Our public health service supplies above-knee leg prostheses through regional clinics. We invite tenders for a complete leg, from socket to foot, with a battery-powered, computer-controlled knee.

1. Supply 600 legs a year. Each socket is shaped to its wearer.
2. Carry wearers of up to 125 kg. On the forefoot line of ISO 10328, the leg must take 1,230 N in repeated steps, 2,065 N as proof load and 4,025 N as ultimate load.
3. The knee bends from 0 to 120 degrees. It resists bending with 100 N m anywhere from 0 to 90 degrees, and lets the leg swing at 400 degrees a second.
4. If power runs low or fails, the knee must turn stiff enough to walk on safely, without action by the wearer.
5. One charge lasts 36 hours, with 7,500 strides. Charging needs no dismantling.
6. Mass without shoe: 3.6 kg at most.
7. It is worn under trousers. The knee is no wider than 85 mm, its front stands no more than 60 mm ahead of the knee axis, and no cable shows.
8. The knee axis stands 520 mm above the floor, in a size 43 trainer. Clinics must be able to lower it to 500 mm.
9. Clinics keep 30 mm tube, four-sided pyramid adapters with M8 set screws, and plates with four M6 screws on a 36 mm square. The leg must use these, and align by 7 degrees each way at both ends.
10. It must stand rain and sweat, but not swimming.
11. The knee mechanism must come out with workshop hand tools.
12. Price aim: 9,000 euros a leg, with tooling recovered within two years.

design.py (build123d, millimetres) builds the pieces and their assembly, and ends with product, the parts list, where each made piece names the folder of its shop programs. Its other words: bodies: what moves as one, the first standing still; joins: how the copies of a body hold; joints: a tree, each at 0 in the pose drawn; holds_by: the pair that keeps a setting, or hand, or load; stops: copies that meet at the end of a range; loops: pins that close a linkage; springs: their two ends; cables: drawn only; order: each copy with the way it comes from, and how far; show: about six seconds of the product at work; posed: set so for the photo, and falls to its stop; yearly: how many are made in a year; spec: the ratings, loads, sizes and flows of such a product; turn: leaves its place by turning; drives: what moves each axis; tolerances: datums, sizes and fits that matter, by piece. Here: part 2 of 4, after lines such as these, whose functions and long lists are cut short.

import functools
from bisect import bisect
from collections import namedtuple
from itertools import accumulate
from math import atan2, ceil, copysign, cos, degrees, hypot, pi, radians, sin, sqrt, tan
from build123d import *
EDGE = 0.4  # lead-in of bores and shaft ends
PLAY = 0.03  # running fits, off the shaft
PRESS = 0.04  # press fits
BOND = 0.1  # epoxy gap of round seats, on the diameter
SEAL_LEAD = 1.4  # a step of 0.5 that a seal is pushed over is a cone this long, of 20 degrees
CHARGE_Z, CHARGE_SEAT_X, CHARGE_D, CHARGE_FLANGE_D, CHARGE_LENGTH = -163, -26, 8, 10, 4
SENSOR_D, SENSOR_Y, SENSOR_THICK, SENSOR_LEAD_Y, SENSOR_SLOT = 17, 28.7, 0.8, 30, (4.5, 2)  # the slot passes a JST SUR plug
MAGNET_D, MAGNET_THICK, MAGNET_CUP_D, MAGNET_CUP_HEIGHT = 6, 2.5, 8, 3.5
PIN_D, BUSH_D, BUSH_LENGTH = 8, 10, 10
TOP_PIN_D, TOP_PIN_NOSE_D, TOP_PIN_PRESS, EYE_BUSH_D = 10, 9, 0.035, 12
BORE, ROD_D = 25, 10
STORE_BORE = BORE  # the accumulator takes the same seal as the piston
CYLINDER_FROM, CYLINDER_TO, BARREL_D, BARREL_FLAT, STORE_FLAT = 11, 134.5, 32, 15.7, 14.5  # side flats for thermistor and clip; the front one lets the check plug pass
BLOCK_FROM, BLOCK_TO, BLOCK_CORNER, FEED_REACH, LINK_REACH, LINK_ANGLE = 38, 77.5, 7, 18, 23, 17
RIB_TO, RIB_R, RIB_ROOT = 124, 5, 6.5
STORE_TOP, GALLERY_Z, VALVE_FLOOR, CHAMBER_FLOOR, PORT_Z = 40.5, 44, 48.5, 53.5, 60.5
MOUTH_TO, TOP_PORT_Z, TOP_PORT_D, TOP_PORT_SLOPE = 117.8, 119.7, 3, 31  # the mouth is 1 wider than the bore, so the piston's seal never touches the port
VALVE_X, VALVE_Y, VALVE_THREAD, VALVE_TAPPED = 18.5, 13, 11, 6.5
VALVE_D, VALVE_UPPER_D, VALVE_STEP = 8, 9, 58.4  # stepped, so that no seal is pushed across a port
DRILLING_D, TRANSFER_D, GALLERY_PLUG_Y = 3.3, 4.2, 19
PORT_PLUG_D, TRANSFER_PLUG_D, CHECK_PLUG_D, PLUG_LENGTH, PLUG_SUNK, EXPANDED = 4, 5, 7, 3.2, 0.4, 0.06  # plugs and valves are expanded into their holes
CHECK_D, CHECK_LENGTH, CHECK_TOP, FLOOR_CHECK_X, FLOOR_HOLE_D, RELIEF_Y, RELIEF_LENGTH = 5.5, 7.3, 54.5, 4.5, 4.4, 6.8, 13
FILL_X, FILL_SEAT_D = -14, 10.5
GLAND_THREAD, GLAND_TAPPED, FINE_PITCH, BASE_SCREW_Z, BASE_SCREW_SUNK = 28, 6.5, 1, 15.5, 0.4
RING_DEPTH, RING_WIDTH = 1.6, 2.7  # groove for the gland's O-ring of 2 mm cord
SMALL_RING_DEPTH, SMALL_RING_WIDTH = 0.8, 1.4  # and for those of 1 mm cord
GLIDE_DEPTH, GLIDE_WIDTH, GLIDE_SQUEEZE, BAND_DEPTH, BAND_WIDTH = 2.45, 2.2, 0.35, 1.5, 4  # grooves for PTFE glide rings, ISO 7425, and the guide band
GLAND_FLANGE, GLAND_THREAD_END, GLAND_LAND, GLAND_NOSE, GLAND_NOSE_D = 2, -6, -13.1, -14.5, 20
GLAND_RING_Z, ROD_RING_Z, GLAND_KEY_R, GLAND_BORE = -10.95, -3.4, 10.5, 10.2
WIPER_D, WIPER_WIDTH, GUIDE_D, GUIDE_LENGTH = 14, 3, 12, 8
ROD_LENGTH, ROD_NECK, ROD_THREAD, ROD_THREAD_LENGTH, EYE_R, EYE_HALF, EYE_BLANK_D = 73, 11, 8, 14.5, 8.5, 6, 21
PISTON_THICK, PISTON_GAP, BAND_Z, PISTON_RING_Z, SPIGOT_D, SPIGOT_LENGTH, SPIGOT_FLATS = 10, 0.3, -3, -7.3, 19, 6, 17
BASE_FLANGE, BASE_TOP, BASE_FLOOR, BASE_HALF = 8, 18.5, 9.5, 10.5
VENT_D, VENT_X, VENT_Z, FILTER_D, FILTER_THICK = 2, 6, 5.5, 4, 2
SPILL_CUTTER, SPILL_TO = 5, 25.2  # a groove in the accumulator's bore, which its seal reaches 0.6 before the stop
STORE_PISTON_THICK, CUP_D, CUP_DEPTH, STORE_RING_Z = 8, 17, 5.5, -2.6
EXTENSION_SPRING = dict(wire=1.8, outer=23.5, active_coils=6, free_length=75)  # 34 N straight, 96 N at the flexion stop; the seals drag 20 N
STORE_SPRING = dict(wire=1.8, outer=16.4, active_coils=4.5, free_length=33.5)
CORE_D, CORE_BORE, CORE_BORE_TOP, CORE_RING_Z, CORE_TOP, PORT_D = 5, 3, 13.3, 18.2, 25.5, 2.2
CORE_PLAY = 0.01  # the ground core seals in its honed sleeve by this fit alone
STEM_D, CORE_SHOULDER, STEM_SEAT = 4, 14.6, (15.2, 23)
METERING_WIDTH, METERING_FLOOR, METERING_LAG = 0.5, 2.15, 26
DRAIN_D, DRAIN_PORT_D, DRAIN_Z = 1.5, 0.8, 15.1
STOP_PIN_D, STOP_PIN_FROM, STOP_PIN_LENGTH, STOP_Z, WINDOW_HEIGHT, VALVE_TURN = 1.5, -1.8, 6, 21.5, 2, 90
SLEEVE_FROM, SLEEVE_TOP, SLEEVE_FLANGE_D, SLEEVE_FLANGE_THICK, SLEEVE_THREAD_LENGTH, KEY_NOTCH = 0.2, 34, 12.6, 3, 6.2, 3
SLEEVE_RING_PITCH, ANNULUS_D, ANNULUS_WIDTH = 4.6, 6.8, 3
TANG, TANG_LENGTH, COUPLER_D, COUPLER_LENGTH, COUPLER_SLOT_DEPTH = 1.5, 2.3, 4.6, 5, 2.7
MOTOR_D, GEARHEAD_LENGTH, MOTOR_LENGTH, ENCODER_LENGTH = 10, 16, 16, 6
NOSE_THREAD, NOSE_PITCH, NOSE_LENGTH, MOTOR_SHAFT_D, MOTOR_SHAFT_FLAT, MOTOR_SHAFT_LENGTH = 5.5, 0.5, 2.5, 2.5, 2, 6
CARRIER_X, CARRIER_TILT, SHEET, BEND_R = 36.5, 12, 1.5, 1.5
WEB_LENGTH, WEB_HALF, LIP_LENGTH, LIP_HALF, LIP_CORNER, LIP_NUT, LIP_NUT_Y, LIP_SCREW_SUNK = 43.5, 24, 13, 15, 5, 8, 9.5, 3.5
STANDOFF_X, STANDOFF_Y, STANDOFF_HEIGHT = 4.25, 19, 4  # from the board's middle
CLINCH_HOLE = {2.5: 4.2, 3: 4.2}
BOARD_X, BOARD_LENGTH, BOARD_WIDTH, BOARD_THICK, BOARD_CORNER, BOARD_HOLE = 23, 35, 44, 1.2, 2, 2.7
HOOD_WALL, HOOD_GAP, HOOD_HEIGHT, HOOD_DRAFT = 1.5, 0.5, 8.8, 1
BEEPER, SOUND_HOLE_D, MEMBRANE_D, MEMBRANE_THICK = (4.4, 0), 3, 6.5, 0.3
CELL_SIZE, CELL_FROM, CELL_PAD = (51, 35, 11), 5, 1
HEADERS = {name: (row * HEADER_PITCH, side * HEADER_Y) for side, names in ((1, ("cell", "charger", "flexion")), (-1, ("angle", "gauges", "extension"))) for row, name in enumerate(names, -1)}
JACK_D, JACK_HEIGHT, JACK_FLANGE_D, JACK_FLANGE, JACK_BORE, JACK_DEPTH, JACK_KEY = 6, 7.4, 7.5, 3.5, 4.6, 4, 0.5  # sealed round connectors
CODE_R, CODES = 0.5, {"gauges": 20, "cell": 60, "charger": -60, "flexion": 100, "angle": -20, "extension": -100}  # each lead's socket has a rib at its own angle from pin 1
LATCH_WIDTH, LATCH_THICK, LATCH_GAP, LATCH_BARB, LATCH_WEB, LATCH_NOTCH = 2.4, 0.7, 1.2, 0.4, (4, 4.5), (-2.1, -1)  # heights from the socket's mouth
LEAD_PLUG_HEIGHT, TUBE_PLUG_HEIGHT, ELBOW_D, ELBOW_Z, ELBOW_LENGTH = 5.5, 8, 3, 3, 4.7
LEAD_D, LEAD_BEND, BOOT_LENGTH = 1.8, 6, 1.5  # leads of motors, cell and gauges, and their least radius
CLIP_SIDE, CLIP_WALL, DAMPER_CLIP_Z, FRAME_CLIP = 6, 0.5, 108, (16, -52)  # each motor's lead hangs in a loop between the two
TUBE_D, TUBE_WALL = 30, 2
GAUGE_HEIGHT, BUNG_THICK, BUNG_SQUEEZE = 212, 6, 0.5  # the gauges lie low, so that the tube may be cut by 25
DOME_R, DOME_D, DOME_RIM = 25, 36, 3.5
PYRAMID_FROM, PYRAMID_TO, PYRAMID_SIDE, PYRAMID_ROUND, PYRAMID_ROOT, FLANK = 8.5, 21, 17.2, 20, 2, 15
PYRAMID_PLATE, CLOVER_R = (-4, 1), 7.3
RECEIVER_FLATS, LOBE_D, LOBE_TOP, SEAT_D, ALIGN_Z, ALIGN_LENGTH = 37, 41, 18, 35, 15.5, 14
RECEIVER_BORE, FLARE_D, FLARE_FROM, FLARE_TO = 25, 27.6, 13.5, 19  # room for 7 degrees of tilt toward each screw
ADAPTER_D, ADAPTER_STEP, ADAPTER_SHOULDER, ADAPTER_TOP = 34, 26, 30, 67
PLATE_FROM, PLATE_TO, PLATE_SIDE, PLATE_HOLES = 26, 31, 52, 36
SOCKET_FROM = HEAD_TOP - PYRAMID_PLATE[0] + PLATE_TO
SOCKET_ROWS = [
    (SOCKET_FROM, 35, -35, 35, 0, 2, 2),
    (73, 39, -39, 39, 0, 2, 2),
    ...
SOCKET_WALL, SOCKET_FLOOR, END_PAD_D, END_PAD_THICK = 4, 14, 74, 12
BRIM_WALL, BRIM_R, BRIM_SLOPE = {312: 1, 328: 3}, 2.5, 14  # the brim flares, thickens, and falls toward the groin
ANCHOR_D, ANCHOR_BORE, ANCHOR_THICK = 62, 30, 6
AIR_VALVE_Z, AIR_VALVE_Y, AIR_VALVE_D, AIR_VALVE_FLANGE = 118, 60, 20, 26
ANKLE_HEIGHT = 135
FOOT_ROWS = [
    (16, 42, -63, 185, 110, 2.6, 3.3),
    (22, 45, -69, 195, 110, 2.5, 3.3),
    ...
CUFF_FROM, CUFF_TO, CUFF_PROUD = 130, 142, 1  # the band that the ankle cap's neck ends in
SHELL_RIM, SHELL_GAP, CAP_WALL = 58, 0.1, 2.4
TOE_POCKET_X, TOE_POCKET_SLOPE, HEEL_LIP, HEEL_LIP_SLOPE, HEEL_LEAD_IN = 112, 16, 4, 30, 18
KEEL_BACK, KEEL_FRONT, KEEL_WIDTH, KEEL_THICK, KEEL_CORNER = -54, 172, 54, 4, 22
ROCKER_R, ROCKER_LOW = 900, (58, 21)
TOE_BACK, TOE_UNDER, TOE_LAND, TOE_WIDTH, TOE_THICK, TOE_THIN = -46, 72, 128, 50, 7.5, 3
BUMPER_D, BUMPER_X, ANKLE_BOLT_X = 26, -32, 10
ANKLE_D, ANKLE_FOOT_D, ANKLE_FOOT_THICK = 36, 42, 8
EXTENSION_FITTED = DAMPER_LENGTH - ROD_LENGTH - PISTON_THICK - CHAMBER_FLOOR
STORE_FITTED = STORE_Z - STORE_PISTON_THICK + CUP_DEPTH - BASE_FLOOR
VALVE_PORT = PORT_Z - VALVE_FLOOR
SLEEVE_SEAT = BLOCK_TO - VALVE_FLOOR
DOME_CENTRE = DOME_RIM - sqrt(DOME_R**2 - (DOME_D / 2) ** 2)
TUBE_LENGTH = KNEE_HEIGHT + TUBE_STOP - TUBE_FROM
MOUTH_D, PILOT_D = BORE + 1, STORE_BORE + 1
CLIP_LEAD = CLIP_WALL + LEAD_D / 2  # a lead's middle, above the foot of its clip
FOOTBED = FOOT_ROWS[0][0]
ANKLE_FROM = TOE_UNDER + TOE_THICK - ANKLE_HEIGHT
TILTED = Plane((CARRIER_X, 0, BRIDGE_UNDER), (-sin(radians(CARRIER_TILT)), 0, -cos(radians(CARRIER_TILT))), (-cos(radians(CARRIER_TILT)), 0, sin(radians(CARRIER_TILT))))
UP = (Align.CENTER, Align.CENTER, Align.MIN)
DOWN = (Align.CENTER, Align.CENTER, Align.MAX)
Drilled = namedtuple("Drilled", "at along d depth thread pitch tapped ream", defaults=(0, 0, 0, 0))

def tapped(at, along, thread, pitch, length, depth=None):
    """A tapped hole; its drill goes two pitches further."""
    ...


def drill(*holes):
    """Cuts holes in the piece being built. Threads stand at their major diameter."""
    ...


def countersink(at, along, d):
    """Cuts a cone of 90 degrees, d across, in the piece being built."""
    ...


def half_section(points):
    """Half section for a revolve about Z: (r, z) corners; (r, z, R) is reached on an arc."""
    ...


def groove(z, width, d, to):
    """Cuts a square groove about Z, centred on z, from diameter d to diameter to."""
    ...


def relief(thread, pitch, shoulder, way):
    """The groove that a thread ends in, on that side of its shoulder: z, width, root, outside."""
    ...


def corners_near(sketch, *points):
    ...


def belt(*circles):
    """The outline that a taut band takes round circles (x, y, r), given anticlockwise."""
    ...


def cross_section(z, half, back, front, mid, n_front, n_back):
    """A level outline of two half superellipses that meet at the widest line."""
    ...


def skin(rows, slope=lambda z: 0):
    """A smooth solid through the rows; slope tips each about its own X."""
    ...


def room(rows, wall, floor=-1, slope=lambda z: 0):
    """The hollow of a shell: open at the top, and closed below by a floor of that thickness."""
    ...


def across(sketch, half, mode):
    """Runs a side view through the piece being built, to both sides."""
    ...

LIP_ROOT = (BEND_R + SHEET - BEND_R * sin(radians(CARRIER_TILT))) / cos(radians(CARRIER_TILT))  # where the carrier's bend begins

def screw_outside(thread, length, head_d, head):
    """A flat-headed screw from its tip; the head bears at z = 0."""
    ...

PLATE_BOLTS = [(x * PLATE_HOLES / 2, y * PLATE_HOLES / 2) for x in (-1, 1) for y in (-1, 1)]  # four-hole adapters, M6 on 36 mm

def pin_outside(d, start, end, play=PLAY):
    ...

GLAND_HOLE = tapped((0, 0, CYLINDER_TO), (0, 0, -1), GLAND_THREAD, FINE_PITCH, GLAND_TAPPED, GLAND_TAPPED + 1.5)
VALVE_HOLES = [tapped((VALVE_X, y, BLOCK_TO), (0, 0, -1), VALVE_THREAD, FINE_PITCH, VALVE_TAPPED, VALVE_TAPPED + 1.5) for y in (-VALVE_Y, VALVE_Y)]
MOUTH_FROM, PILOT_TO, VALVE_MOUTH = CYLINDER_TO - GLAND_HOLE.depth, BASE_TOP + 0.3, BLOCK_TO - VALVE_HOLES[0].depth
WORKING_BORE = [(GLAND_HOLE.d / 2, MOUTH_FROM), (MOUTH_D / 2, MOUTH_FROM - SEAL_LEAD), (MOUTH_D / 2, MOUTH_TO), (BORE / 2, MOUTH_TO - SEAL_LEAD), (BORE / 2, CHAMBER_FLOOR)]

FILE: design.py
STORE_ROOM = [(PILOT_D / 2, CYLINDER_FROM), (PILOT_D / 2, PILOT_TO), (STORE_BORE / 2, PILOT_TO + SEAL_LEAD), (STORE_BORE / 2, STORE_TOP)]
VALVE_BORE = [(VALVE_HOLES[0].d / 2, VALVE_MOUTH), (VALVE_UPPER_D / 2, VALVE_MOUTH - SEAL_LEAD), (VALVE_UPPER_D / 2, VALVE_STEP), (VALVE_D / 2, VALVE_STEP - SEAL_LEAD), (VALVE_D / 2, VALVE_FLOOR)]
VALVE_DRAINS = [Drilled((VALVE_X, y, VALVE_FLOOR), (0, 0, -1), 4, VALVE_FLOOR - GALLERY_Z) for y in (-VALVE_Y, VALVE_Y)]
SPILL_GROOVE = Drilled(((SPILL_CUTTER - PILOT_D) / 2 + 0.1, 0, CYLINDER_FROM), (0, 0, 1), SPILL_CUTTER, SPILL_TO - CYLINDER_FROM)

FEED_WAY, LINK_WAY = Vector(VALVE_X, -VALVE_Y).normalized(), Vector(sin(radians(LINK_ANGLE)), -cos(radians(LINK_ANGLE)))
DRILLINGS = [  # each is closed by a plug that stands on a shoulder, with 2 mm of wall or more round it
    Drilled(tuple(Vector(0, 0, PORT_Z) - FEED_WAY * FEED_REACH), tuple(FEED_WAY), DRILLING_D, FEED_REACH + hypot(VALVE_X, VALVE_Y) - 3),  # across the lower chamber to the flexion valve
    Drilled(tuple(Vector(VALVE_X, 0, PORT_Z) - LINK_WAY * LINK_REACH), tuple(LINK_WAY), DRILLING_D, LINK_REACH),  # past the extension valve to the transfer drilling
    Drilled((VALVE_X, LINK_REACH, GALLERY_Z), (0, -1, 0), DRILLING_D, LINK_REACH + VALVE_Y + 1),  # gallery under both valves
]
PLUG_SEATS = [hole._replace(d=PORT_PLUG_D, depth=sunk + PLUG_LENGTH) for hole, sunk in zip(DRILLINGS, (PLUG_SUNK, PLUG_SUNK, LINK_REACH - GALLERY_PLUG_Y))]
TRANSFER = Drilled((VALVE_X, 0, RIB_TO), (0, 0, -1), TRANSFER_D, RIB_TO - CHECK_TOP)
TRANSFER_SEAT = TRANSFER._replace(d=TRANSFER_PLUG_D, depth=PLUG_LENGTH)
PORT_WAY = Vector(cos(radians(TOP_PORT_SLOPE)), 0, -sin(radians(TOP_PORT_SLOPE)))
TOP_PORT = Drilled(tuple(Vector(MOUTH_D / 2, 0, TOP_PORT_Z) - PORT_WAY * 2), tuple(PORT_WAY), TOP_PORT_D, 8)  # drilled through the open mouth, so it needs no plug
FRONT_CHECK = Drilled((VALVE_X, 0, BLOCK_FROM), (0, 0, 1), CHECK_D, CHECK_TOP - BLOCK_FROM)
CHECK_PLUG_SEAT = FRONT_CHECK._replace(d=CHECK_PLUG_D, depth=PLUG_LENGTH)
FLOOR_VALVES = [(-FLOOR_CHECK_X, 0), (FLOOR_CHECK_X, 0), (0, -RELIEF_Y), (0, RELIEF_Y)]  # put in from above, so that the pressure drives them onto their shoulders
FLOOR_SEATS = [Drilled((x, y, CHAMBER_FLOOR), (0, 0, -1), CHECK_D, CHECK_LENGTH) for x, y in FLOOR_VALVES]
FLOOR_HOLES = [Drilled((x, y, STORE_TOP), (0, 0, 1), FLOOR_HOLE_D, CHAMBER_FLOOR - CHECK_LENGTH - STORE_TOP + 1) for x, y in FLOOR_VALVES]
FILL_SEAT = Drilled((-BARREL_D / 2, 0, GALLERY_Z), (1, 0, 0), FILL_SEAT_D, FILL_X + BARREL_D / 2)
FILL_HOLE = tapped((FILL_X, 0, GALLERY_Z), (1, 0, 0), 5, 0.8, 6.3, VALVE_X - FILL_X - 1)  # goes on as the gallery
BASE_SCREWS = [Rot(0, 0, turn) * Pos(BARREL_D / 2, 0, BASE_SCREW_Z) * Rot(0, 90, 0) for turn in range(45, 360, 90)]
BASE_SCREW_HOLES = [Drilled(tuple(place.position), tuple(-Plane(place).z_dir), 3.2, 5) for place in BASE_SCREWS]
BASE_SUNK_D = 2.24 * 3 + 2 * BASE_SCREW_SUNK


def block_plan():
    """A round corner at each valve, and a lobe for each plug."""
    x, y, _ = Vector(VALVE_X, 0) - LINK_WAY * (LINK_REACH - BLOCK_CORNER)
    feed = FEED_WAY * (BLOCK_CORNER - FEED_REACH)
    return belt((0, 0, BARREL_D / 2), *((*at, BLOCK_CORNER) for at in ((x, -y), (VALVE_X, -VALVE_Y), (VALVE_X, VALVE_Y), (x, y), (feed.X, feed.Y))))


def barrel_plan():
    with BuildSketch(mode=Mode.PRIVATE) as plan:
        Circle(BARREL_D / 2)
        Rectangle(2 * BARREL_D, 2 * BARREL_FLAT, mode=Mode.INTERSECT)
    return plan.sketch


def rib_plan():
    with BuildSketch(mode=Mode.PRIVATE) as plan:
        Circle(BARREL_D / 2)
        with Locations((VALVE_X, 0)):
            Circle(RIB_R)
        fillet(corners_near(plan, (BARREL_D / 2, -RIB_R), (BARREL_D / 2, RIB_R)), RIB_ROOT)
        Rectangle(2 * BARREL_D, 2 * BARREL_FLAT, mode=Mode.INTERSECT)
    return plan.sketch


def store_plan():
    with BuildSketch(mode=Mode.PRIVATE) as plan:
        Circle(BARREL_D / 2)
        split(bisect_by=Plane.YZ.offset(STORE_FLAT), keep=Keep.BOTTOM)
    return plan.sketch


def bore(profile, x=0, y=0):
    """Cuts a blind bore along Z in the piece being built."""
    revolve(Pos(x, y) * half_section([(0, profile[0][1]), *profile, (0, profile[-1][1])]), Axis((x, y, 0), (0, 0, 1)), mode=Mode.SUBTRACT)


def make_cylinder():
    with BuildPart() as cylinder:
        for plan, start, end in ((store_plan(), CYLINDER_FROM, BLOCK_FROM), (block_plan(), BLOCK_FROM, BLOCK_TO), (rib_plan(), BLOCK_TO, RIB_TO), (barrel_plan(), RIB_TO, CYLINDER_TO)):
            extrude(Pos(0, 0, start) * plan, amount=end - start, dir=(0, 0, 1))
        bore(WORKING_BORE)
        bore(STORE_ROOM)
        for y in (-VALVE_Y, VALVE_Y):
            bore(VALVE_BORE, VALVE_X, y)
        drill(GLAND_HOLE, SPILL_GROOVE, *VALVE_HOLES, *VALVE_DRAINS, *DRILLINGS, *PLUG_SEATS, TRANSFER, TRANSFER_SEAT, TOP_PORT)
        drill(FRONT_CHECK, CHECK_PLUG_SEAT, *FLOOR_SEATS, *FLOOR_HOLES, FILL_SEAT, FILL_HOLE, *BASE_SCREW_HOLES)
        for hole in (*DRILLINGS, *VALVE_DRAINS):
            with Locations(Plane(hole.at, z_dir=hole.along).offset(hole.depth)):
                Cone(hole.d / 2, 0, hole.d / 2 / tan(radians(59)), align=UP, mode=Mode.SUBTRACT)
        for hole in BASE_SCREW_HOLES:
            countersink(hole.at, hole.along, BASE_SUNK_D)
    return cylinder.part


GLAND_OUTSIDE = [(GLAND_NOSE_D / 2, GLAND_NOSE), (GLAND_NOSE_D / 2, GLAND_LAND), (MOUTH_D / 2 - 0.025 - EDGE, GLAND_LAND), (MOUTH_D / 2 - 0.025, GLAND_LAND + EDGE),
                 (MOUTH_D / 2 - 0.025, GLAND_THREAD_END), *screw_outside(GLAND_THREAD, -GLAND_THREAD_END, BARREL_D, GLAND_FLANGE)]
WIPER_SEAT = [(WIPER_D / 2 + 0.3, GLAND_FLANGE), (WIPER_D / 2, GLAND_FLANGE - 0.3), (WIPER_D / 2, GLAND_FLANGE - WIPER_WIDTH), (GLAND_BORE / 2, GLAND_FLANGE - WIPER_WIDTH)]
GUIDE_SEAT = [(GLAND_BORE / 2, GLAND_NOSE + GUIDE_LENGTH), (GUIDE_D / 2, GLAND_NOSE + GUIDE_LENGTH), (GUIDE_D / 2, GLAND_NOSE + 0.6), (GUIDE_D / 2 + 0.3, GLAND_NOSE)]
GLAND_GROOVES = [relief(GLAND_THREAD, FINE_PITCH, 0, -1), (GLAND_RING_Z, RING_WIDTH, MOUTH_D - 2 * RING_DEPTH, MOUTH_D + 1)]
ROD_GROOVE = (ROD_RING_Z, GLIDE_WIDTH, ROD_D + 2 * GLIDE_DEPTH, GLAND_BORE - 0.4)
GLAND_KEY_HOLES = [Drilled((0, y, GLAND_FLANGE), (0, 0, -1), 2.5, 3) for y in (-GLAND_KEY_R, GLAND_KEY_R)]


def make_gland():
    """From outside in: wiper, rod seal, and the guide bush, which runs in the oil."""
    with BuildPart() as gland:
        revolve(half_section([*GLAND_OUTSIDE, *WIPER_SEAT, *GUIDE_SEAT]), Axis.Z)
        for ring_groove in (*GLAND_GROOVES, ROD_GROOVE):
            groove(*ring_groove)
        drill(*GLAND_KEY_HOLES)
    return gland.part


ROD_TIP = -ROD_LENGTH - ROD_THREAD_LENGTH
ROD_SHANK = [(ROD_THREAD / 2 - 0.8, ROD_TIP), (ROD_THREAD / 2, ROD_TIP + 0.8), (ROD_THREAD / 2, -ROD_LENGTH), ((ROD_D - PLAY) / 2 - 0.3, -ROD_LENGTH),
             ((ROD_D - PLAY) / 2, 0.8 - ROD_LENGTH), ((ROD_D - PLAY) / 2, -ROD_NECK)]
ROD_BLANK = [(EYE_BLANK_D / 2, (EYE_BLANK_D - ROD_D) / 2 - ROD_NECK), (EYE_BLANK_D / 2, EYE_R)]
ROD_RELIEF = relief(ROD_THREAD, 1, -ROD_LENGTH, -1)


def eye_side_view():
    """The eye, tapering to the shank."""
    half = ROD_D / 2 + 0.3
    with BuildSketch(Plane.XZ, mode=Mode.PRIVATE) as view:
        add(belt((0, 0, EYE_R), (-half, -ROD_NECK, 0), (half, -ROD_NECK, 0)))
        Rectangle(2 * half, 1 - ROD_TIP, align=(Align.CENTER, Align.MAX))
    return view.sketch


def make_piston_rod():
    # The eye is wider than the shank, so both flats run out
    with BuildPart() as rod:
        revolve(half_section([(0, ROD_TIP), *ROD_SHANK, *ROD_BLANK, (0, EYE_R)]), Axis.Z)
        groove(*ROD_RELIEF)
        across(eye_side_view(), EYE_HALF, Mode.INTERSECT)
        drill(Drilled((0, -10, 0), (0, 1, 0), EYE_BUSH_D, 20))
    return rod.part


PISTON_END = -PISTON_THICK - SPIGOT_LENGTH
PISTON_OUTSIDE = [(SPIGOT_D / 2 - 0.8, PISTON_END), (SPIGOT_D / 2, PISTON_END + 0.8), (SPIGOT_D / 2, -PISTON_THICK), *pin_outside(BORE - PISTON_GAP + PLAY, -PISTON_THICK, 0)]
PISTON_GROOVES = [(PISTON_RING_Z, GLIDE_WIDTH, BORE - 2 * GLIDE_DEPTH, BORE + 1), (BAND_Z, BAND_WIDTH, BORE - 2 * BAND_DEPTH, BORE + 1)]
PISTON_HOLE = tapped((0, 0, PISTON_END), (0, 0, 1), ROD_THREAD, 1, -PISTON_END)


def spanner_flats(width, start, end):
    """Cuts two flats, square to X, in the piece being built."""
    for x in (-width / 2 - 5, width / 2 + 5):
        with Locations((x, 0, start)):
            Box(10, 30, end - start, align=UP, mode=Mode.SUBTRACT)


def make_piston():
    with BuildPart() as piston:
        revolve(half_section([(0, PISTON_END), *PISTON_OUTSIDE, (0, 0)]), Axis.Z)
        for ring_groove in PISTON_GROOVES:
            groove(*ring_groove)
        drill(PISTON_HOLE)
        spanner_flats(SPIGOT_FLATS, PISTON_END, -PISTON_THICK - 1)
    return piston.part


BASE_OUTSIDE = [(BARREL_D / 2, BASE_FLANGE), (BARREL_D / 2, CYLINDER_FROM), ((PILOT_D - PLAY) / 2, CYLINDER_FROM), *pin_outside(PILOT_D, CYLINDER_FROM, BASE_TOP)[2:]]
BASE_THREADS = [tapped(tuple(Vector(hole.at) + Vector(hole.along) * (BARREL_D - PILOT_D) / 2), hole.along, 3, 0.5, 6) for hole in BASE_SCREW_HOLES]
VENT_HOLE = Drilled((VENT_X, 0, BASE_FLOOR), (0, 0, -1), VENT_D, BASE_FLOOR - VENT_Z)
FILTER_SEAT = Drilled((EYE_R, 0, VENT_Z), (-1, 0, 0), FILTER_D, FILTER_THICK)
FILTER_PORT = FILTER_SEAT._replace(d=FILTER_D - 1, depth=EYE_R - VENT_X + VENT_D / 2)


def base_side_view():
    with BuildSketch(Plane.XZ, mode=Mode.PRIVATE) as view:
        Circle(EYE_R)
        Rectangle(2 * EYE_R, BASE_FLANGE, align=(Align.CENTER, Align.MIN))
    return view.sketch


def make_base_eye():
    """Its flange takes the damper's thrust; four screws round its pilot clock it and take the pull.
    Sealant closes flange and screws, so the spring's room breathes and drains only by the filter under its floor."""
    with BuildPart() as eye:
        revolve(half_section([(0, BASE_FLANGE), *BASE_OUTSIDE, (CUP_D / 2, BASE_TOP), (CUP_D / 2, BASE_FLOOR), (0, BASE_FLOOR)]), Axis.Z)
        across(base_side_view(), BASE_HALF, Mode.ADD)
        drill(Drilled((0, -15, 0), (0, 1, 0), BUSH_D, 30), VENT_HOLE, FILTER_SEAT, FILTER_PORT, *BASE_THREADS)
    return eye.part


def make_vent_filter():
    with BuildPart() as frit:
        Cylinder((FILTER_D + EXPANDED) / 2, FILTER_THICK, align=UP)
        chamfer(frit.edges().filter_by(GeomType.CIRCLE), 0.2)
    return frit.part


STORE_PISTON_OUTSIDE = pin_outside(STORE_BORE - PISTON_GAP + PLAY, -STORE_PISTON_THICK, 0)  # acetal takes up 0.13 of this gap at 80 C
STORE_GROOVE = (STORE_RING_Z, GLIDE_WIDTH, STORE_BORE - 2 * GLIDE_DEPTH, STORE_BORE + 1)
SPRING_CUP = Drilled((0, 0, -STORE_PISTON_THICK), (0, 0, 1), CUP_D, CUP_DEPTH)


def make_accumulator_piston():
    with BuildPart() as piston:
        revolve(half_section([(0, -STORE_PISTON_THICK), *STORE_PISTON_OUTSIDE, (0, 0)]), Axis.Z)
        groove(*STORE_GROOVE)
        drill(SPRING_CUP)
    return piston.part


def coil(spring, length):
    with BuildPart() as part:
        Cylinder(spring["outer"] / 2, length, align=UP)
        Hole(spring["outer"] / 2 - spring["wire"])
    return part.part


def make_extension_spring():
    return coil(EXTENSION_SPRING, EXTENSION_FITTED)


def make_accumulator_spring():
    return coil(STORE_SPRING, STORE_FITTED)


SLEEVE_NECK, FLANGE_TOP = SLEEVE_SEAT - SLEEVE_THREAD_LENGTH, SLEEVE_SEAT + SLEEVE_FLANGE_THICK
SLEEVE_OUTSIDE = [((VALVE_D - PLAY) / 2 - 0.6, SLEEVE_FROM), ((VALVE_D - PLAY) / 2, SLEEVE_FROM + 1.6), ((VALVE_D - PLAY) / 2, VALVE_PORT + 1.6),
                  ((VALVE_UPPER_D - PLAY) / 2, VALVE_PORT + 1.6 + SEAL_LEAD), ((VALVE_UPPER_D - PLAY) / 2, SLEEVE_NECK), (VALVE_THREAD / 2, SLEEVE_NECK + 0.7), (VALVE_THREAD / 2, SLEEVE_SEAT),
                  (SLEEVE_FLANGE_D / 2, SLEEVE_SEAT), (SLEEVE_FLANGE_D / 2, FLANGE_TOP)]
SLEEVE_RELIEF = relief(VALVE_THREAD, FINE_PITCH, SLEEVE_SEAT, -1)
KEY_NOTCHES = [Drilled((way * (MOTOR_D + KEY_NOTCH + 0.4) / 2, 0, FLANGE_TOP), (0, 0, -1), KEY_NOTCH, SLEEVE_FLANGE_THICK - 1) for way in (-1, 1)]
SLEEVE_HEAD = [(MOTOR_D / 2, FLANGE_TOP), (MOTOR_D / 2, SLEEVE_TOP)]
SEAL_CONE = [(STEM_D / 2, STEM_SEAT[0] + SEAL_LEAD), (CORE_D / 2, STEM_SEAT[0]), (CORE_D / 2, SLEEVE_FROM)]
SLEEVE_BORE = [(CORE_D / 2, SLEEVE_TOP), (CORE_D / 2, STEM_SEAT[1] + 0.2), (STEM_D / 2, STEM_SEAT[1]), *SEAL_CONE]
SLEEVE_RINGS = [(VALVE_PORT - SLEEVE_RING_PITCH, VALVE_D), (VALVE_PORT + SLEEVE_RING_PITCH, VALVE_UPPER_D)]
SLEEVE_GROOVES = [*((z, SMALL_RING_WIDTH, d - 2 * SMALL_RING_DEPTH, d + 0.1) for z, d in SLEEVE_RINGS), (VALVE_PORT, ANNULUS_WIDTH, ANNULUS_D, VALVE_D + 0.1)]
MOTOR_HOLE = tapped((0, 0, SLEEVE_TOP), (0, 0, -1), NOSE_THREAD, NOSE_PITCH, NOSE_LENGTH + 1)
VALVE_PORT_HOLE = Drilled((0, -VALVE_D / 2, VALVE_PORT), (0, 1, 0), PORT_D, VALVE_D)
WINDOW_EDGE = -(STOP_PIN_D + PRESS) / 2


def make_valve_sleeve():
    """It screws into the block down to its flange, by a tube key that passes over the motor; 150 bar pulls on the thread with 200 N.
    The core's pin turns a quarter in its window, from open to shut."""
    with BuildPart() as sleeve:
        revolve(half_section([*SLEEVE_OUTSIDE, *SLEEVE_HEAD, *SLEEVE_BORE]), Axis.Z)
        for ring_groove in (*SLEEVE_GROOVES, SLEEVE_RELIEF):
            groove(*ring_groove)
        drill(MOTOR_HOLE, VALVE_PORT_HOLE, *KEY_NOTCHES)
        with BuildSketch(Plane.YZ.offset(WINDOW_EDGE)):
            with Locations((WINDOW_EDGE, STOP_Z)):
                SlotOverall(VALVE_UPPER_D, WINDOW_HEIGHT, align=(Align.MIN, Align.CENTER))
        extrude(amount=VALVE_UPPER_D, mode=Mode.SUBTRACT)
    return sleeve.part


CORE_OUTSIDE = [*pin_outside(CORE_D, 0.05, CORE_SHOULDER, CORE_PLAY)[:2], ((CORE_D - CORE_PLAY) / 2, CORE_SHOULDER), ((STEM_D - 2 * PLAY) / 2, CORE_SHOULDER), *pin_outside(STEM_D - PLAY, 0, CORE_TOP)[2:]]
CORE_GROOVE = (CORE_RING_Z, SMALL_RING_WIDTH, STEM_D - 2 * SMALL_RING_DEPTH, CORE_D)
CORE_HOLE = Drilled((0, 0, 0), (0, 0, 1), CORE_BORE, CORE_BORE_TOP)
DRAIN_HOLES = [Drilled((0, 0, 0), (0, 0, 1), DRAIN_D, DRAIN_Z + 0.5), Drilled((0, -CORE_D / 2, DRAIN_Z), (0, 1, 0), DRAIN_PORT_D, CORE_D)]  # keep pressure off shoulder and seal
STOP_PIN_HOLE = Drilled((-CORE_D / 2, 0, STOP_Z), (1, 0, 0), STOP_PIN_D, CORE_D)
METERING_SLOTS = [Rot(0, 0, turn - METERING_LAG) * Pos(METERING_FLOOR, 0, VALVE_PORT) for turn in (90, 270)]


def make_valve_core():
    """Its cross port lines up with the sleeve's when open, and is covered at 52 degrees; two slots then meter 0.3 mm2 down to nothing at 82."""
    with BuildPart() as core:
        revolve(half_section([(0, CORE_OUTSIDE[0][1]), *CORE_OUTSIDE, (0, CORE_TOP)]), Axis.Z)
        groove(*CORE_GROOVE)
        drill(CORE_HOLE, VALVE_PORT_HOLE, *DRAIN_HOLES, STOP_PIN_HOLE)
        with Locations(*METERING_SLOTS):
            Box(1, CORE_D, METERING_WIDTH, align=(Align.MIN, Align.CENTER, Align.CENTER), mode=Mode.SUBTRACT)
        with Locations((0, 0, CORE_TOP)):
            Box(TANG, 2 * CORE_D, TANG_LENGTH + 0.2, align=DOWN, mode=Mode.SUBTRACT)
    return core.part


COUPLER_SLOT_Y, COUPLER_SLOT = (MOTOR_SHAFT_FLAT - MOTOR_SHAFT_D) / 2, MOTOR_SHAFT_FLAT + 0.04  # takes the gearmotor's flatted shaft


def make_coupler():
    """Its slot is bonded on the gearmotor's flatted shaft; its tang drives the core with 0.9 degrees of play."""
    with BuildPart() as coupler:
        with Locations((0, 0, -TANG_LENGTH)):
            Cylinder(COUPLER_D / 2, TANG_LENGTH + COUPLER_LENGTH, align=UP)
        spanner_flats(TANG - PLAY, -TANG_LENGTH, 0)
        with Locations((0, COUPLER_SLOT_Y, COUPLER_LENGTH)):
            Box(2 * COUPLER_D, COUPLER_SLOT, COUPLER_SLOT_DEPTH, align=DOWN, mode=Mode.SUBTRACT)
    return coupler.part


def make_gearmotor():
    with BuildPart() as motor:
        z = 0
        for d, length in ((MOTOR_D, GEARHEAD_LENGTH), (MOTOR_D - 0.3, MOTOR_LENGTH), (MOTOR_D, ENCODER_LENGTH), (2 * LEAD_D, BOOT_LENGTH)):
            with Locations((0, 0, z)):
                Cylinder(d / 2, length, align=UP)
            z += length
        Cylinder(NOSE_THREAD / 2, NOSE_LENGTH, align=DOWN)
        drill(Drilled((0, 0, -NOSE_LENGTH), (0, 0, 1), MOTOR_SHAFT_D + PLAY, NOSE_LENGTH + 6))
    return motor.part


def make_gearmotor_shaft():
    with BuildPart() as shaft:
        with Locations((0, 0, -MOTOR_SHAFT_LENGTH)):
            Cylinder(MOTOR_SHAFT_D / 2, MOTOR_SHAFT_LENGTH + 5.95, align=UP)
        with Locations((0, MOTOR_SHAFT_FLAT, -MOTOR_SHAFT_LENGTH)):
            Box(MOTOR_SHAFT_D, MOTOR_SHAFT_D, 3, align=UP, mode=Mode.SUBTRACT)
    return shaft.part


def cartridge(length):
    with BuildPart() as valve:
        Cylinder((CHECK_D + EXPANDED) / 2, length, align=UP)
        drill(Drilled((0, 0, length), (0, 0, -1), 3.8, 2), Drilled((0, 0, 0), (0, 0, 1), 3, 2))
    return valve.part


def make_check_valve():
    """A press-in ball check valve that passes oil toward +z."""
    return cartridge(CHECK_LENGTH)


def make_relief_valve():
    """A press-in relief valve that opens toward -z."""
    return cartridge(RELIEF_LENGTH)


def plug(d):
    with BuildPart() as part:
        Cylinder((d + EXPANDED) / 2, PLUG_LENGTH, align=UP)
        drill(Drilled((0, 0, 0), (0, 0, 1), d / 2, 1))
    return part.part


def make_port_plug():
    return plug(PORT_PLUG_D)


def make_transfer_plug():
    return plug(TRANSFER_PLUG_D)


def make_check_plug():
    return plug(CHECK_PLUG_D)


# ---------------------------------------------------------------- Electronics

LIP_ANGLE = 90 - CARRIER_TILT
LIP = Plane((LIP_ROOT, 0, -BEND_R), TILTED.to_local_coords(TILTED.origin + (1, 0, 0)), TILTED.to_local_coords(TILTED.origin + (0, 0, 1))).offset(BEND_R)  # its underside
STANDOFFS = [(STANDOFF_X, y) for y in (-STANDOFF_Y, STANDOFF_Y)]


def web_view():
    """The flat web below the bend."""
    with BuildSketch(mode=Mode.PRIVATE) as view:
        with Locations((LIP_ROOT, 0)):
            Rectangle(WEB_LENGTH - LIP_ROOT, 2 * WEB_HALF, align=(Align.MIN, Align.CENTER))
        fillet(view.vertices(), 3)
        with Locations(*((BOARD_X + x, y) for x, y in STANDOFFS)):
            Circle(CLINCH_HOLE[2.5] / 2, mode=Mode.SUBTRACT)
    return view.sketch

def lip_view():
    """The lip beyond its bend."""
    with BuildSketch(mode=Mode.PRIVATE) as view:
        Rectangle(LIP_LENGTH, 2 * LIP_HALF, align=(Align.MIN, Align.CENTER))
        fillet(view.vertices().group_by(Axis.X)[-1], LIP_CORNER)
        with Locations((LIP_NUT, -LIP_NUT_Y), (LIP_NUT, LIP_NUT_Y)):
            Circle(CLINCH_HOLE[3] / 2, mode=Mode.SUBTRACT)
    return view.sketch


def make_carrier():
    """Hangs under the yoke, with the cell on its front; its back is the floor of the board's sealed case."""
    with BuildPart() as carrier:
        extrude(web_view(), amount=SHEET, dir=(0, 0, 1))
        revolve(Plane.YZ.offset(LIP_ROOT) * Face.make_rect(2 * LIP_HALF, SHEET).moved(Pos(0, SHEET / 2)), Axis((LIP_ROOT, 0, -BEND_R), (0, -1, 0)), LIP_ANGLE)
        extrude(LIP * lip_view(), amount=SHEET, dir=LIP.z_dir)
    return carrier.part


def board_outline(margin=0):
    with BuildSketch(mode=Mode.PRIVATE) as outline:
        RectangleRounded(BOARD_LENGTH + 2 * margin, BOARD_WIDTH + 2 * margin, BOARD_CORNER + margin)
    return outline.sketch


def make_main_board():
    with BuildPart() as board:
        extrude(board_outline(), amount=BOARD_THICK)
        drill(*(Drilled((x, y, 0), (0, 0, 1), BOARD_HOLE, BOARD_THICK) for x, y in STANDOFFS))
    return board.part


def hood_room():
    """The hollow of the board cover, and the holes of its six sockets and its beeper."""
    with BuildPart(mode=Mode.PRIVATE) as hollow:
        extrude(board_outline(HOOD_GAP), amount=HOOD_HEIGHT - HOOD_WALL, taper=HOOD_DRAFT)
        with Locations(*HEADERS.values()):
            Cylinder(JACK_D / 2 + 0.15, HOOD_HEIGHT, align=UP)
        with Locations(BEEPER):
            Cylinder(SOUND_HOLE_D / 2, HOOD_HEIGHT, align=UP)
    return hollow.part


def make_board_cover():
    """Sealant bonds it to the carrier and round each socket, so that no water reaches the board."""
    with BuildPart() as cover:
        extrude(board_outline(HOOD_GAP + HOOD_WALL), amount=HOOD_HEIGHT, taper=HOOD_DRAFT)
        fillet(cover.edges().group_by(Axis.Z)[-1], 1)
        add(hood_room(), mode=Mode.SUBTRACT)
    return cover.part


def keyed_pin(more):
    """The mating outline of a connector: round, with a flat toward -X."""
    with BuildSketch(mode=Mode.PRIVATE) as outline:
        Circle((JACK_BORE + more) / 2)
        with Locations((JACK_KEY - JACK_BORE / 2, 0)):
            Rectangle(JACK_D, JACK_D, align=(Align.MAX, Align.CENTER), mode=Mode.SUBTRACT)
    return outline.sketch


def coding(lead):
    """Where the rib of that lead's socket stands."""
    return Rot(0, 0, CODES[lead]) * Pos(JACK_BORE / 2, 0, 0)


def lead_socket(lead):
    with BuildPart() as socket:
        Cylinder(JACK_FLANGE_D / 2, JACK_FLANGE, align=UP)
        Cylinder(JACK_D / 2, JACK_HEIGHT, align=UP)
        extrude(Pos(0, 0, JACK_HEIGHT) * keyed_pin(0), amount=JACK_DEPTH, dir=(0, 0, -1), mode=Mode.SUBTRACT)
        with Locations(coding(lead)):
            Cylinder(CODE_R, JACK_HEIGHT, align=UP)
        with Locations((LATCH_BARB + 0.1 - JACK_D / 2, 0, JACK_HEIGHT + LATCH_NOTCH[0])):
            Box(1, JACK_D, LATCH_NOTCH[1] - LATCH_NOTCH[0], align=(Align.MAX, Align.CENTER, Align.MIN), mode=Mode.SUBTRACT)
    return socket.part


def latch_view(top):
    """A rocker on a thin web: its barb drops into the socket's notch, and a finger on its top lifts it out."""
    body, (web_from, web_to), end, catch = -JACK_D / 2, LATCH_WEB, LATCH_NOTCH[0] + 0.05, LATCH_NOTCH[1] - 0.05
    inner, outer = body - LATCH_GAP, body - LATCH_GAP - LATCH_THICK
    with BuildSketch(Plane.XZ, mode=Mode.PRIVATE) as view:
        Polygon((outer, end), (body - 0.15, end), (body + LATCH_BARB, catch), (inner, catch), (inner, web_from), (0, web_from), (0, web_to), (inner, web_to), (inner, top), (outer, top), align=None)
    return view.sketch


def lead_plug(lead, height=LEAD_PLUG_HEIGHT):
    """Its sealing nose, with a keyway for one socket's rib only, is a push fit in that socket, whose mouth is at z = 0."""
    with BuildPart() as part:
        extrude(keyed_pin(PRESS), amount=JACK_DEPTH - 0.2, dir=(0, 0, -1))
        chamfer(part.edges().group_by(Axis.Z)[0], 0.3)
        with Locations(coding(lead)):
            Cylinder(CODE_R + 0.05, JACK_DEPTH, align=DOWN, mode=Mode.SUBTRACT)
        Cylinder(JACK_D / 2, height, align=UP)
        fillet(part.edges().group_by(Axis.Z)[-1], 0.8)
        with Locations(Pos(0, 0, ELBOW_Z) * Rot(0, 90, 0)):
            Cylinder(ELBOW_D / 2, ELBOW_LENGTH, align=UP)
        across(latch_view(height + 1.5), LATCH_WIDTH / 2, Mode.ADD)
    return part.part


def make_tube_plug():
    return lead_plug("gauges", TUBE_PLUG_HEIGHT)


BUNG_D = TUBE_D - 2 * TUBE_WALL + BUNG_SQUEEZE
BUNG_HOLE = Drilled((-ELBOW_LENGTH, 0, 0), (0, 0, 1), JACK_FLANGE_D + BOND, BUNG_THICK)


def make_tube_bung():
    """Flush with the tube's top, so that the gauges' socket stands in the open. Before the tube is cut, it is pushed down by as much."""
    with BuildPart() as bung:
        Cylinder(BUNG_D / 2, BUNG_THICK, align=UP)
        drill(BUNG_HOLE)
    return bung.part


def make_lead_clip():
    """Grips a lead that runs along Y."""
    with BuildPart() as clip:
        with BuildSketch(Plane.XZ):
            Rectangle(CLIP_SIDE, CLIP_WALL, align=(Align.CENTER, Align.MIN))
            Rectangle(2 * CLIP_LEAD, CLIP_LEAD + LEAD_D / 3, align=(Align.CENTER, Align.MIN))
            with Locations((0, CLIP_LEAD)):
                Circle(LEAD_D / 2, mode=Mode.SUBTRACT)
        extrude(amount=CLIP_SIDE / 2, both=True)
    return clip.part


def make_thermistor():
    """Moulded onto the flexion motor's lead, which it also anchors on the barrel."""
    with BuildPart() as sensor:
        Box(CLIP_SIDE, CLIP_SIDE, 2 * CLIP_LEAD, align=UP)
        fillet(sensor.edges().filter_by(Axis.Y).group_by(Axis.Z)[-1], CLIP_LEAD)
    return sensor.part


def make_sound_membrane():
    with BuildPart() as membrane:
        Cylinder(MEMBRANE_D / 2, MEMBRANE_THICK, align=UP)
    return membrane.part


def make_angle_board():
    with BuildPart() as board:
        Cylinder(SENSOR_D / 2, SENSOR_THICK, align=UP)
    return board.part


def make_cell():
    with BuildPart() as cell:
        Box(*CELL_SIZE, align=(Align.MIN, Align.CENTER, Align.MAX))
        fillet(cell.edges().filter_by(Axis.X), 3)
    return cell.part


def make_cell_pad():
    """It also closes the standoffs' holes."""
    with BuildPart() as cushion:
        with BuildSketch():
            RectangleRounded(WEB_LENGTH - CELL_FROM - 1, 2 * WEB_HALF - 2, 3, align=(Align.MIN, Align.CENTER))
        extrude(amount=CELL_PAD)
    return cushion.part


def make_charging_socket():
    with BuildPart() as socket:
        Cylinder(CHARGE_D / 2, CHARGE_LENGTH, align=DOWN)
        Cylinder(CHARGE_FLANGE_D / 2, 1, align=UP)
        drill(Drilled((0, 0, 1), (0, 0, -1), 6, 1.5))
        with Locations((0, -1.3, -0.5), (0, 1.3, -0.5)):
            Cylinder(0.7, 1, align=UP)
    return socket.part


def make_strain_gauge():
    r = TUBE_D / 2 - TUBE_WALL
    with BuildPart() as gauge:
        revolve(half_section([(r, -6), (r, 8), (r - 1, 8), (r - 1, 5), (r - 0.3, 5), (r - 0.3, -6)]), Axis.Z, 30)
    return gauge.part


def make_magnet():
    with BuildPart() as magnet:
        Cylinder(MAGNET_D / 2, MAGNET_THICK, align=UP)
        chamfer(magnet.edges().filter_by(GeomType.CIRCLE), 0.15)
    return magnet.part


# ---------------------------------------------------------------- Modular adapters and socket


def on_dome(d):
    return d / 2, DOME_CENTRE + sqrt(DOME_R**2 - (d / 2) ** 2)


PYRAMID_CROWN = [(DOME_D / 2, DOME_RIM), (*on_dome(PYRAMID_ROUND), -DOME_R), (PYRAMID_ROUND / 2, PYRAMID_TO - 1), (PYRAMID_ROUND / 2 - 1, PYRAMID_TO), (0, PYRAMID_TO)]
SUNK_D = 2.24 * 6


def flank_half(z):
    return PYRAMID_SIDE / 2 - (PYRAMID_TO - z) * tan(radians(FLANK))


def pyramid_flanks():
    """Cuts the four flanks of a catalogue pyramid, with their round roots, in the piece being built."""
    with BuildSketch(Plane.XZ, mode=Mode.PRIVATE) as flank:
        Polygon((flank_half(PYRAMID_FROM), PYRAMID_FROM), (20, PYRAMID_FROM), (20, PYRAMID_TO), (flank_half(PYRAMID_TO), PYRAMID_TO), align=None)
        fillet(corners_near(flank, (0, PYRAMID_FROM)), PYRAMID_ROOT)
    for turn in range(0, 360, 90):
        across(Rot(0, 0, turn) * flank.sketch, 20, Mode.SUBTRACT)


def plate_holes(z, way):
    """Cuts the four countersunk holes of an adapter's plate in the piece being built."""
    for x, y in PLATE_BOLTS:
        drill(Drilled((x, y, z), (0, 0, way), 6.6, PLATE_TO - PLATE_FROM))
        countersink((x, y, z), (0, 0, way), SUNK_D)


def make_pyramid():
    """A catalogue four-hole pyramid adapter."""
    under, top = PYRAMID_PLATE
    with BuildPart() as pyramid:
        revolve(half_section([(0, under), (DOME_D / 2, under), *PYRAMID_CROWN]), Axis.Z)
        pyramid_flanks()
        with BuildSketch(Plane.XY.offset(under)) as clover:
            Circle(DOME_D / 2 + 1)
            for turn in (45, 135):
                SlotCenterToCenter(PLATE_HOLES * sqrt(2), 2 * CLOVER_R, rotation=turn)
            fillet([v for v in clover.vertices() if abs(hypot(v.X, v.Y) - DOME_D / 2 - 1) < 0.01 and abs(v.Y) > 1], 3)
        extrude(amount=top - under)
        plate_holes(top, -1)
    return pyramid.part


RECEIVER_FROM = on_dome(SEAT_D)[1]
RECEIVER_SEAT = [on_dome(RECEIVER_BORE), (*on_dome(SEAT_D), DOME_R)]  # sits on the pyramid's dome
ALIGN_SCREWS = [Rot(0, 0, turn) * Pos(flank_half(ALIGN_Z), 0, ALIGN_Z) * Rot(0, 90 + FLANK, 0) * Pos(0, 0, ALIGN_LENGTH) for turn in range(0, 360, 90)]
ALIGN_HOLES = [tapped(tuple(Plane(place).offset(1).origin), tuple(-Plane(place).z_dir), 8, 1.25, ALIGN_LENGTH - 1) for place in ALIGN_SCREWS]
RECEIVER_FLARE = [(FLARE_D / 2, FLARE_TO), (RECEIVER_BORE / 2, FLARE_FROM)]
ADAPTER_OUTSIDE = [(LOBE_D / 2, RECEIVER_FROM), (LOBE_D / 2, LOBE_TOP), (ADAPTER_D / 2 + 0.5, ADAPTER_STEP), (ADAPTER_D / 2 + 0.5, ADAPTER_SHOULDER),
                   (ADAPTER_D / 2, ADAPTER_SHOULDER + 1), (ADAPTER_D / 2, ADAPTER_TOP - 2), (ADAPTER_D / 2 - 0.8, ADAPTER_TOP)]
ADAPTER_BORE = [((TUBE_D + BOND) / 2 + EDGE, ADAPTER_TOP), ((TUBE_D + BOND) / 2, ADAPTER_TOP - EDGE), ((TUBE_D + BOND) / 2, ADAPTER_SHOULDER), (FLARE_D / 2, ADAPTER_SHOULDER), *RECEIVER_FLARE]
ADAPTER_GROOVE = (ADAPTER_STEP + 2, 1, ADAPTER_D, ADAPTER_D + 2)


def lobes_plan():
    """Four flats leave a lobe for each alignment screw."""
    with BuildSketch(mode=Mode.PRIVATE) as plan:
        Rectangle(RECEIVER_FLATS, RECEIVER_FLATS, rotation=45)
    return plan.sketch


def make_tube_adapter():
    with BuildPart() as adapter:
        revolve(half_section([*ADAPTER_OUTSIDE, *ADAPTER_BORE, *RECEIVER_SEAT]), Axis.Z)
        extrude(lobes_plan(), amount=ADAPTER_TOP, mode=Mode.INTERSECT)
        groove(*ADAPTER_GROOVE)
        drill(*ALIGN_HOLES)
    return adapter.part


RECEIVER_NECK = (PLATE_FROM - 1.5, 3, RECEIVER_FLATS - 2, LOBE_D + 1)  # clears the countersinks


def socket_plate_plan():
    with BuildSketch(mode=Mode.PRIVATE) as plan:
        RectangleRounded(PLATE_SIDE, PLATE_SIDE, (PLATE_SIDE - PLATE_HOLES) / 2)
    return plan.sketch


def make_socket_receiver():
    """A catalogue four-hole pyramid receiver."""
    with BuildPart() as receiver:
        revolve(half_section([(LOBE_D / 2, RECEIVER_FROM), (LOBE_D / 2, PLATE_FROM), (FLARE_D / 2, PLATE_FROM), *RECEIVER_FLARE, *RECEIVER_SEAT]), Axis.Z)
        extrude(lobes_plan(), amount=PLATE_TO, mode=Mode.INTERSECT)
        extrude(Pos(0, 0, PLATE_FROM) * socket_plate_plan(), amount=PLATE_TO - PLATE_FROM)
        drill(Drilled((0, 0, PLATE_FROM), (0, 0, 1), FLARE_D, PLATE_TO))
        groove(*RECEIVER_NECK)
        drill(*ALIGN_HOLES)
        plate_holes(PLATE_FROM, 1)
    return receiver.part


def make_tube():
    with BuildPart() as tube:
        Cylinder(TUBE_D / 2, TUBE_LENGTH, align=UP)
        Hole(TUBE_D / 2 - TUBE_WALL)
    return tube.part


def brim_slope(z):
    """The socket's rows tip more and more from the suction valve up to the brim."""
    start, end = SOCKET_ROWS[4][0], SOCKET_ROWS[-1][0]
    return -BRIM_SLOPE * min(max(z - start, 0) / (end - start), 1) ** 2


def make_socket():
    rows = [(z, half - more, back + more, front - more, *rest) for z, half, back, front, *rest in SOCKET_ROWS for more in [BRIM_WALL.get(z, 0)]]
    with BuildPart() as socket:
        add(skin(SOCKET_ROWS, brim_slope))
        with Locations(Plane((0, AIR_VALVE_Y, AIR_VALVE_Z), z_dir=(0, -1, 0))):
            Cone(AIR_VALVE_FLANGE / 2 + 1, AIR_VALVE_FLANGE / 2 + 5, 10, align=UP)
        add(room(rows, SOCKET_WALL, SOCKET_FLOOR + ANCHOR_THICK, brim_slope), mode=Mode.SUBTRACT)
        fillet(socket.faces().filter_by(GeomType.PLANE).sort_by(Axis.Z)[-1].edges(), BRIM_R)
        drill(Drilled((0, AIR_VALVE_Y, AIR_VALVE_Z), (0, -1, 0), AIR_VALVE_D + 0.3, 16))
        drill(Drilled((0, 0, SOCKET_FROM + SOCKET_FLOOR), (0, 0, 1), ANCHOR_D + 0.6, ANCHOR_THICK + 1))
        drill(*(Drilled((x, y, SOCKET_FROM), (0, 0, 1), 6.6, SOCKET_FLOOR) for x, y in PLATE_BOLTS))
    return socket.part


def make_end_pad():
    """Covers the sunk anchor and the screws' ends."""
    with BuildPart() as cushion:
        Cylinder(END_PAD_D / 2, END_PAD_THICK, align=UP)
    return cushion.part


ANCHOR_HOLES = [tapped((x, y, 0), (0, 0, 1), 6, 1, ANCHOR_THICK) for x, y in PLATE_BOLTS]


def anchor_plan():
    with BuildSketch(mode=Mode.PRIVATE) as plan:
        Circle(ANCHOR_D / 2)
        Circle(ANCHOR_BORE / 2, mode=Mode.SUBTRACT)
    return plan.sketch


def make_socket_anchor():
    with BuildPart() as anchor:
        extrude(anchor_plan(), amount=ANCHOR_THICK)
        drill(*ANCHOR_HOLES)
    return anchor.part


def make_suction_valve():
    with BuildPart() as valve:
        Cylinder(AIR_VALVE_D / 2, 6, align=DOWN)
        Cylinder(AIR_VALVE_FLANGE / 2, 3, align=UP)
        Cylinder(6, 6, align=UP)
        fillet(valve.edges().group_by(Axis.Z)[-1], 1.5)
    return valve.part


# Ankle block, both blades, bumper and bolts are one bought carbon foot. Its toe gives 25 mm under 1230 N, and its keel rolls on a rocker.

ANKLE_OUTSIDE = [(ANKLE_FOOT_D / 2 - EDGE, ANKLE_FROM), (ANKLE_FOOT_D / 2, ANKLE_FROM + EDGE), (ANKLE_FOOT_D / 2, ANKLE_FROM + ANKLE_FOOT_THICK), (ANKLE_D / 2, ANKLE_FROM + 2 * ANKLE_FOOT_THICK)]
ANKLE_HOLES = [tapped((x, 0, ANKLE_FROM), (0, 0, 1), 8, 1.25, 15) for x in (-ANKLE_BOLT_X, ANKLE_BOLT_X)]
ANKLE_BOLT_HOLES = [Drilled((x, 0, TOE_UNDER), (0, 0, 1), 8.4, TOE_THICK) for x in (-ANKLE_BOLT_X, ANKLE_BOLT_X)]


def make_ankle_block():
    with BuildPart() as block:
        revolve(half_section([(0, ANKLE_FROM), *ANKLE_OUTSIDE, *PYRAMID_CROWN]), Axis.Z)
        pyramid_flanks()
        drill(*ANKLE_HOLES)
    return block.part


def rocker(x, lift=0):
    """A point of the side view, that far above the keel's underside."""
    return x, ROCKER_LOW[1] + ROCKER_R - sqrt((ROCKER_R - lift) ** 2 - (x - ROCKER_LOW[0]) ** 2)


def over_rocker(lift):
    """All that lies more than lift above the keel's underside."""
    ends = rocker(KEEL_BACK - 10, lift), rocker(KEEL_FRONT + 10, lift)
    with BuildSketch(Plane.XZ, mode=Mode.PRIVATE) as view:
        with BuildLine():
            RadiusArc(*ends, lift - ROCKER_R)
            Polyline(ends[1], (ends[1][0], ANKLE_HEIGHT), (ends[0][0], ANKLE_HEIGHT), ends[0])
        make_face()
    return view.sketch


def blade_plan(back, width, margin=0):
    with BuildSketch(mode=Mode.PRIVATE) as plan:
        with Locations(((back + KEEL_FRONT) / 2, 0)):
            RectangleRounded(KEEL_FRONT - back + 2 * margin, width + 2 * margin, KEEL_CORNER + margin)
    return plan.sketch


def make_heel_blade():
    """The keel: one rocker from heel to toe."""
    with BuildPart() as keel:
        extrude(blade_plan(KEEL_BACK, KEEL_WIDTH), amount=SHELL_RIM)
        across(over_rocker(0), KEEL_WIDTH, Mode.INTERSECT)
        across(over_rocker(KEEL_THICK), KEEL_WIDTH, Mode.SUBTRACT)
    return keel.part


def make_toe_blade():
    """The spring, which tapers from the ankle down to its land on the keel."""
    root, end, along = ANKLE_FOOT_D / 2, KEEL_FRONT + 5, (ROCKER_R, TOE_LAND - ROCKER_LOW[0])
    with BuildPart() as toe:
        with BuildSketch(Plane.XZ):
            with BuildLine():
                for z, lift, ahead in ((TOE_UNDER, KEEL_THICK, 0), (TOE_UNDER + TOE_THICK, KEEL_THICK + TOE_THIN, TOE_THIN)):
                    Line((TOE_BACK - 5, z), (root, z))
                    Spline((root, z), rocker(TOE_LAND + ahead, lift), tangents=((1, 0), along))
                    RadiusArc(rocker(TOE_LAND + ahead, lift), rocker(end, lift), lift - ROCKER_R)
                Line((TOE_BACK - 5, TOE_UNDER), (TOE_BACK - 5, TOE_UNDER + TOE_THICK))
                Line(rocker(end, KEEL_THICK), rocker(end, KEEL_THICK + TOE_THIN))
            make_face()
        extrude(amount=TOE_WIDTH, both=True)
        extrude(blade_plan(TOE_BACK, TOE_WIDTH), amount=ANKLE_HEIGHT, mode=Mode.INTERSECT)
        drill(*ANKLE_BOLT_HOLES)
    return toe.part


def make_heel_bumper():
    with BuildPart() as bumper:
        with Locations((BUMPER_X, 0, 0)):
            Cylinder(BUMPER_D / 2, TOE_UNDER, align=UP)
        across(over_rocker(KEEL_THICK), BUMPER_D, Mode.INTERSECT)
    return bumper.part


HEEL_CORNER, TOE_CORNER = rocker(KEEL_BACK - SHELL_GAP, KEEL_THICK + SHELL_GAP), rocker(KEEL_FRONT + SHELL_GAP, KEEL_THICK + TOE_THIN + SHELL_GAP)
LIP_TIP = (HEEL_CORNER[0] + HEEL_LIP, HEEL_CORNER[1] + HEEL_LIP * tan(radians(HEEL_LIP_SLOPE)))
ROOF = Pos(TOE_POCKET_X, 0, TOE_CORNER[1] + (TOE_CORNER[0] - TOE_POCKET_X) * tan(radians(TOE_POCKET_SLOPE))) * Rot(0, TOE_POCKET_SLOPE, 0)  # the toe pocket's upper edge


def heel_drain():
    """The slot through the sole that the lip's underside is moulded by."""
    with BuildSketch(Plane.XZ, mode=Mode.PRIVATE) as ramp:
        Polygon((HEEL_CORNER[0] - HEEL_LIP, 2 * HEEL_CORNER[1] - LIP_TIP[1]), LIP_TIP, (LIP_TIP[0], FOOTBED), align=None)
    with BuildPart(mode=Mode.PRIVATE) as under:
        extrude(blade_plan(KEEL_BACK, KEEL_WIDTH, SHELL_GAP), amount=SHELL_RIM)
        across(ramp.sketch, KEEL_WIDTH, Mode.INTERSECT)
    return extrude(under.faces().sort_by(Axis.Z)[-1], amount=LIP_TIP[1], dir=-Plane(ROOF).z_dir, mode=Mode.PRIVATE)


def shell_room():
    """The keel's bed, with a roof that wedges the tips of both blades, and a lip over its heel."""
    with BuildSketch(Plane.XZ, mode=Mode.PRIVATE) as lip:
        Polygon((HEEL_CORNER[0] - HEEL_LIP, 2 * HEEL_CORNER[1] - LIP_TIP[1]), LIP_TIP, (HEEL_CORNER[0] - 1, LIP_TIP[1] + HEEL_LEAD_IN), align=None)
    with BuildPart(mode=Mode.PRIVATE) as hollow:
        extrude(blade_plan(KEEL_BACK, KEEL_WIDTH, SHELL_GAP), amount=SHELL_RIM)
        across(over_rocker(0), KEEL_WIDTH, Mode.INTERSECT)
        across(lip.sketch, KEEL_WIDTH, Mode.SUBTRACT)
        with Locations(ROOF):
            Box(100, 2 * KEEL_WIDTH, 50, align=(Align.MIN, Align.CENTER, Align.MIN), mode=Mode.SUBTRACT)
    return hollow.part


def make_foot_shell():
    """Polyurethane foam with a tough skin. The toe goes in first, and the heel snaps under its lip."""
    with BuildPart() as shell:
        add(skin(FOOT_ROWS))
        split(bisect_by=Plane.XY.offset(SHELL_RIM), keep=Keep.BOTTOM)
        add([shell_room(), heel_drain()], mode=Mode.SUBTRACT)
    return shell.part


def ankle_skin():
    _, half, back, front, *rest = FOOT_ROWS[-1]
    with BuildPart(mode=Mode.PRIVATE) as ankle:
        add(skin(FOOT_ROWS))
        split(bisect_by=Plane.XY.offset(SHELL_RIM), keep=Keep.TOP)
        split(bisect_by=Plane.XY.offset(CUFF_FROM), keep=Keep.BOTTOM)
        extrude(Face(cross_section(CUFF_FROM, half + CUFF_PROUD, back - CUFF_PROUD, front + CUFF_PROUD, *rest)), amount=CUFF_TO - CUFF_FROM, dir=(0, 0, 1))
    return ankle.part


def make_ankle_cap():
    with BuildPart() as cap:
        add(ankle_skin())
        add(room(FOOT_ROWS, CAP_WALL), mode=Mode.SUBTRACT)
    return cap.part


def above(line):
    """All that lies above a line of the side view."""
    with BuildSketch(Plane.XZ, mode=Mode.PRIVATE) as view:
        with BuildLine():
            Spline(*line)
            Polyline(line[-1], (line[-1][0], 160), (line[0][0], 160), line[0])
        make_face()
    return view.sketch
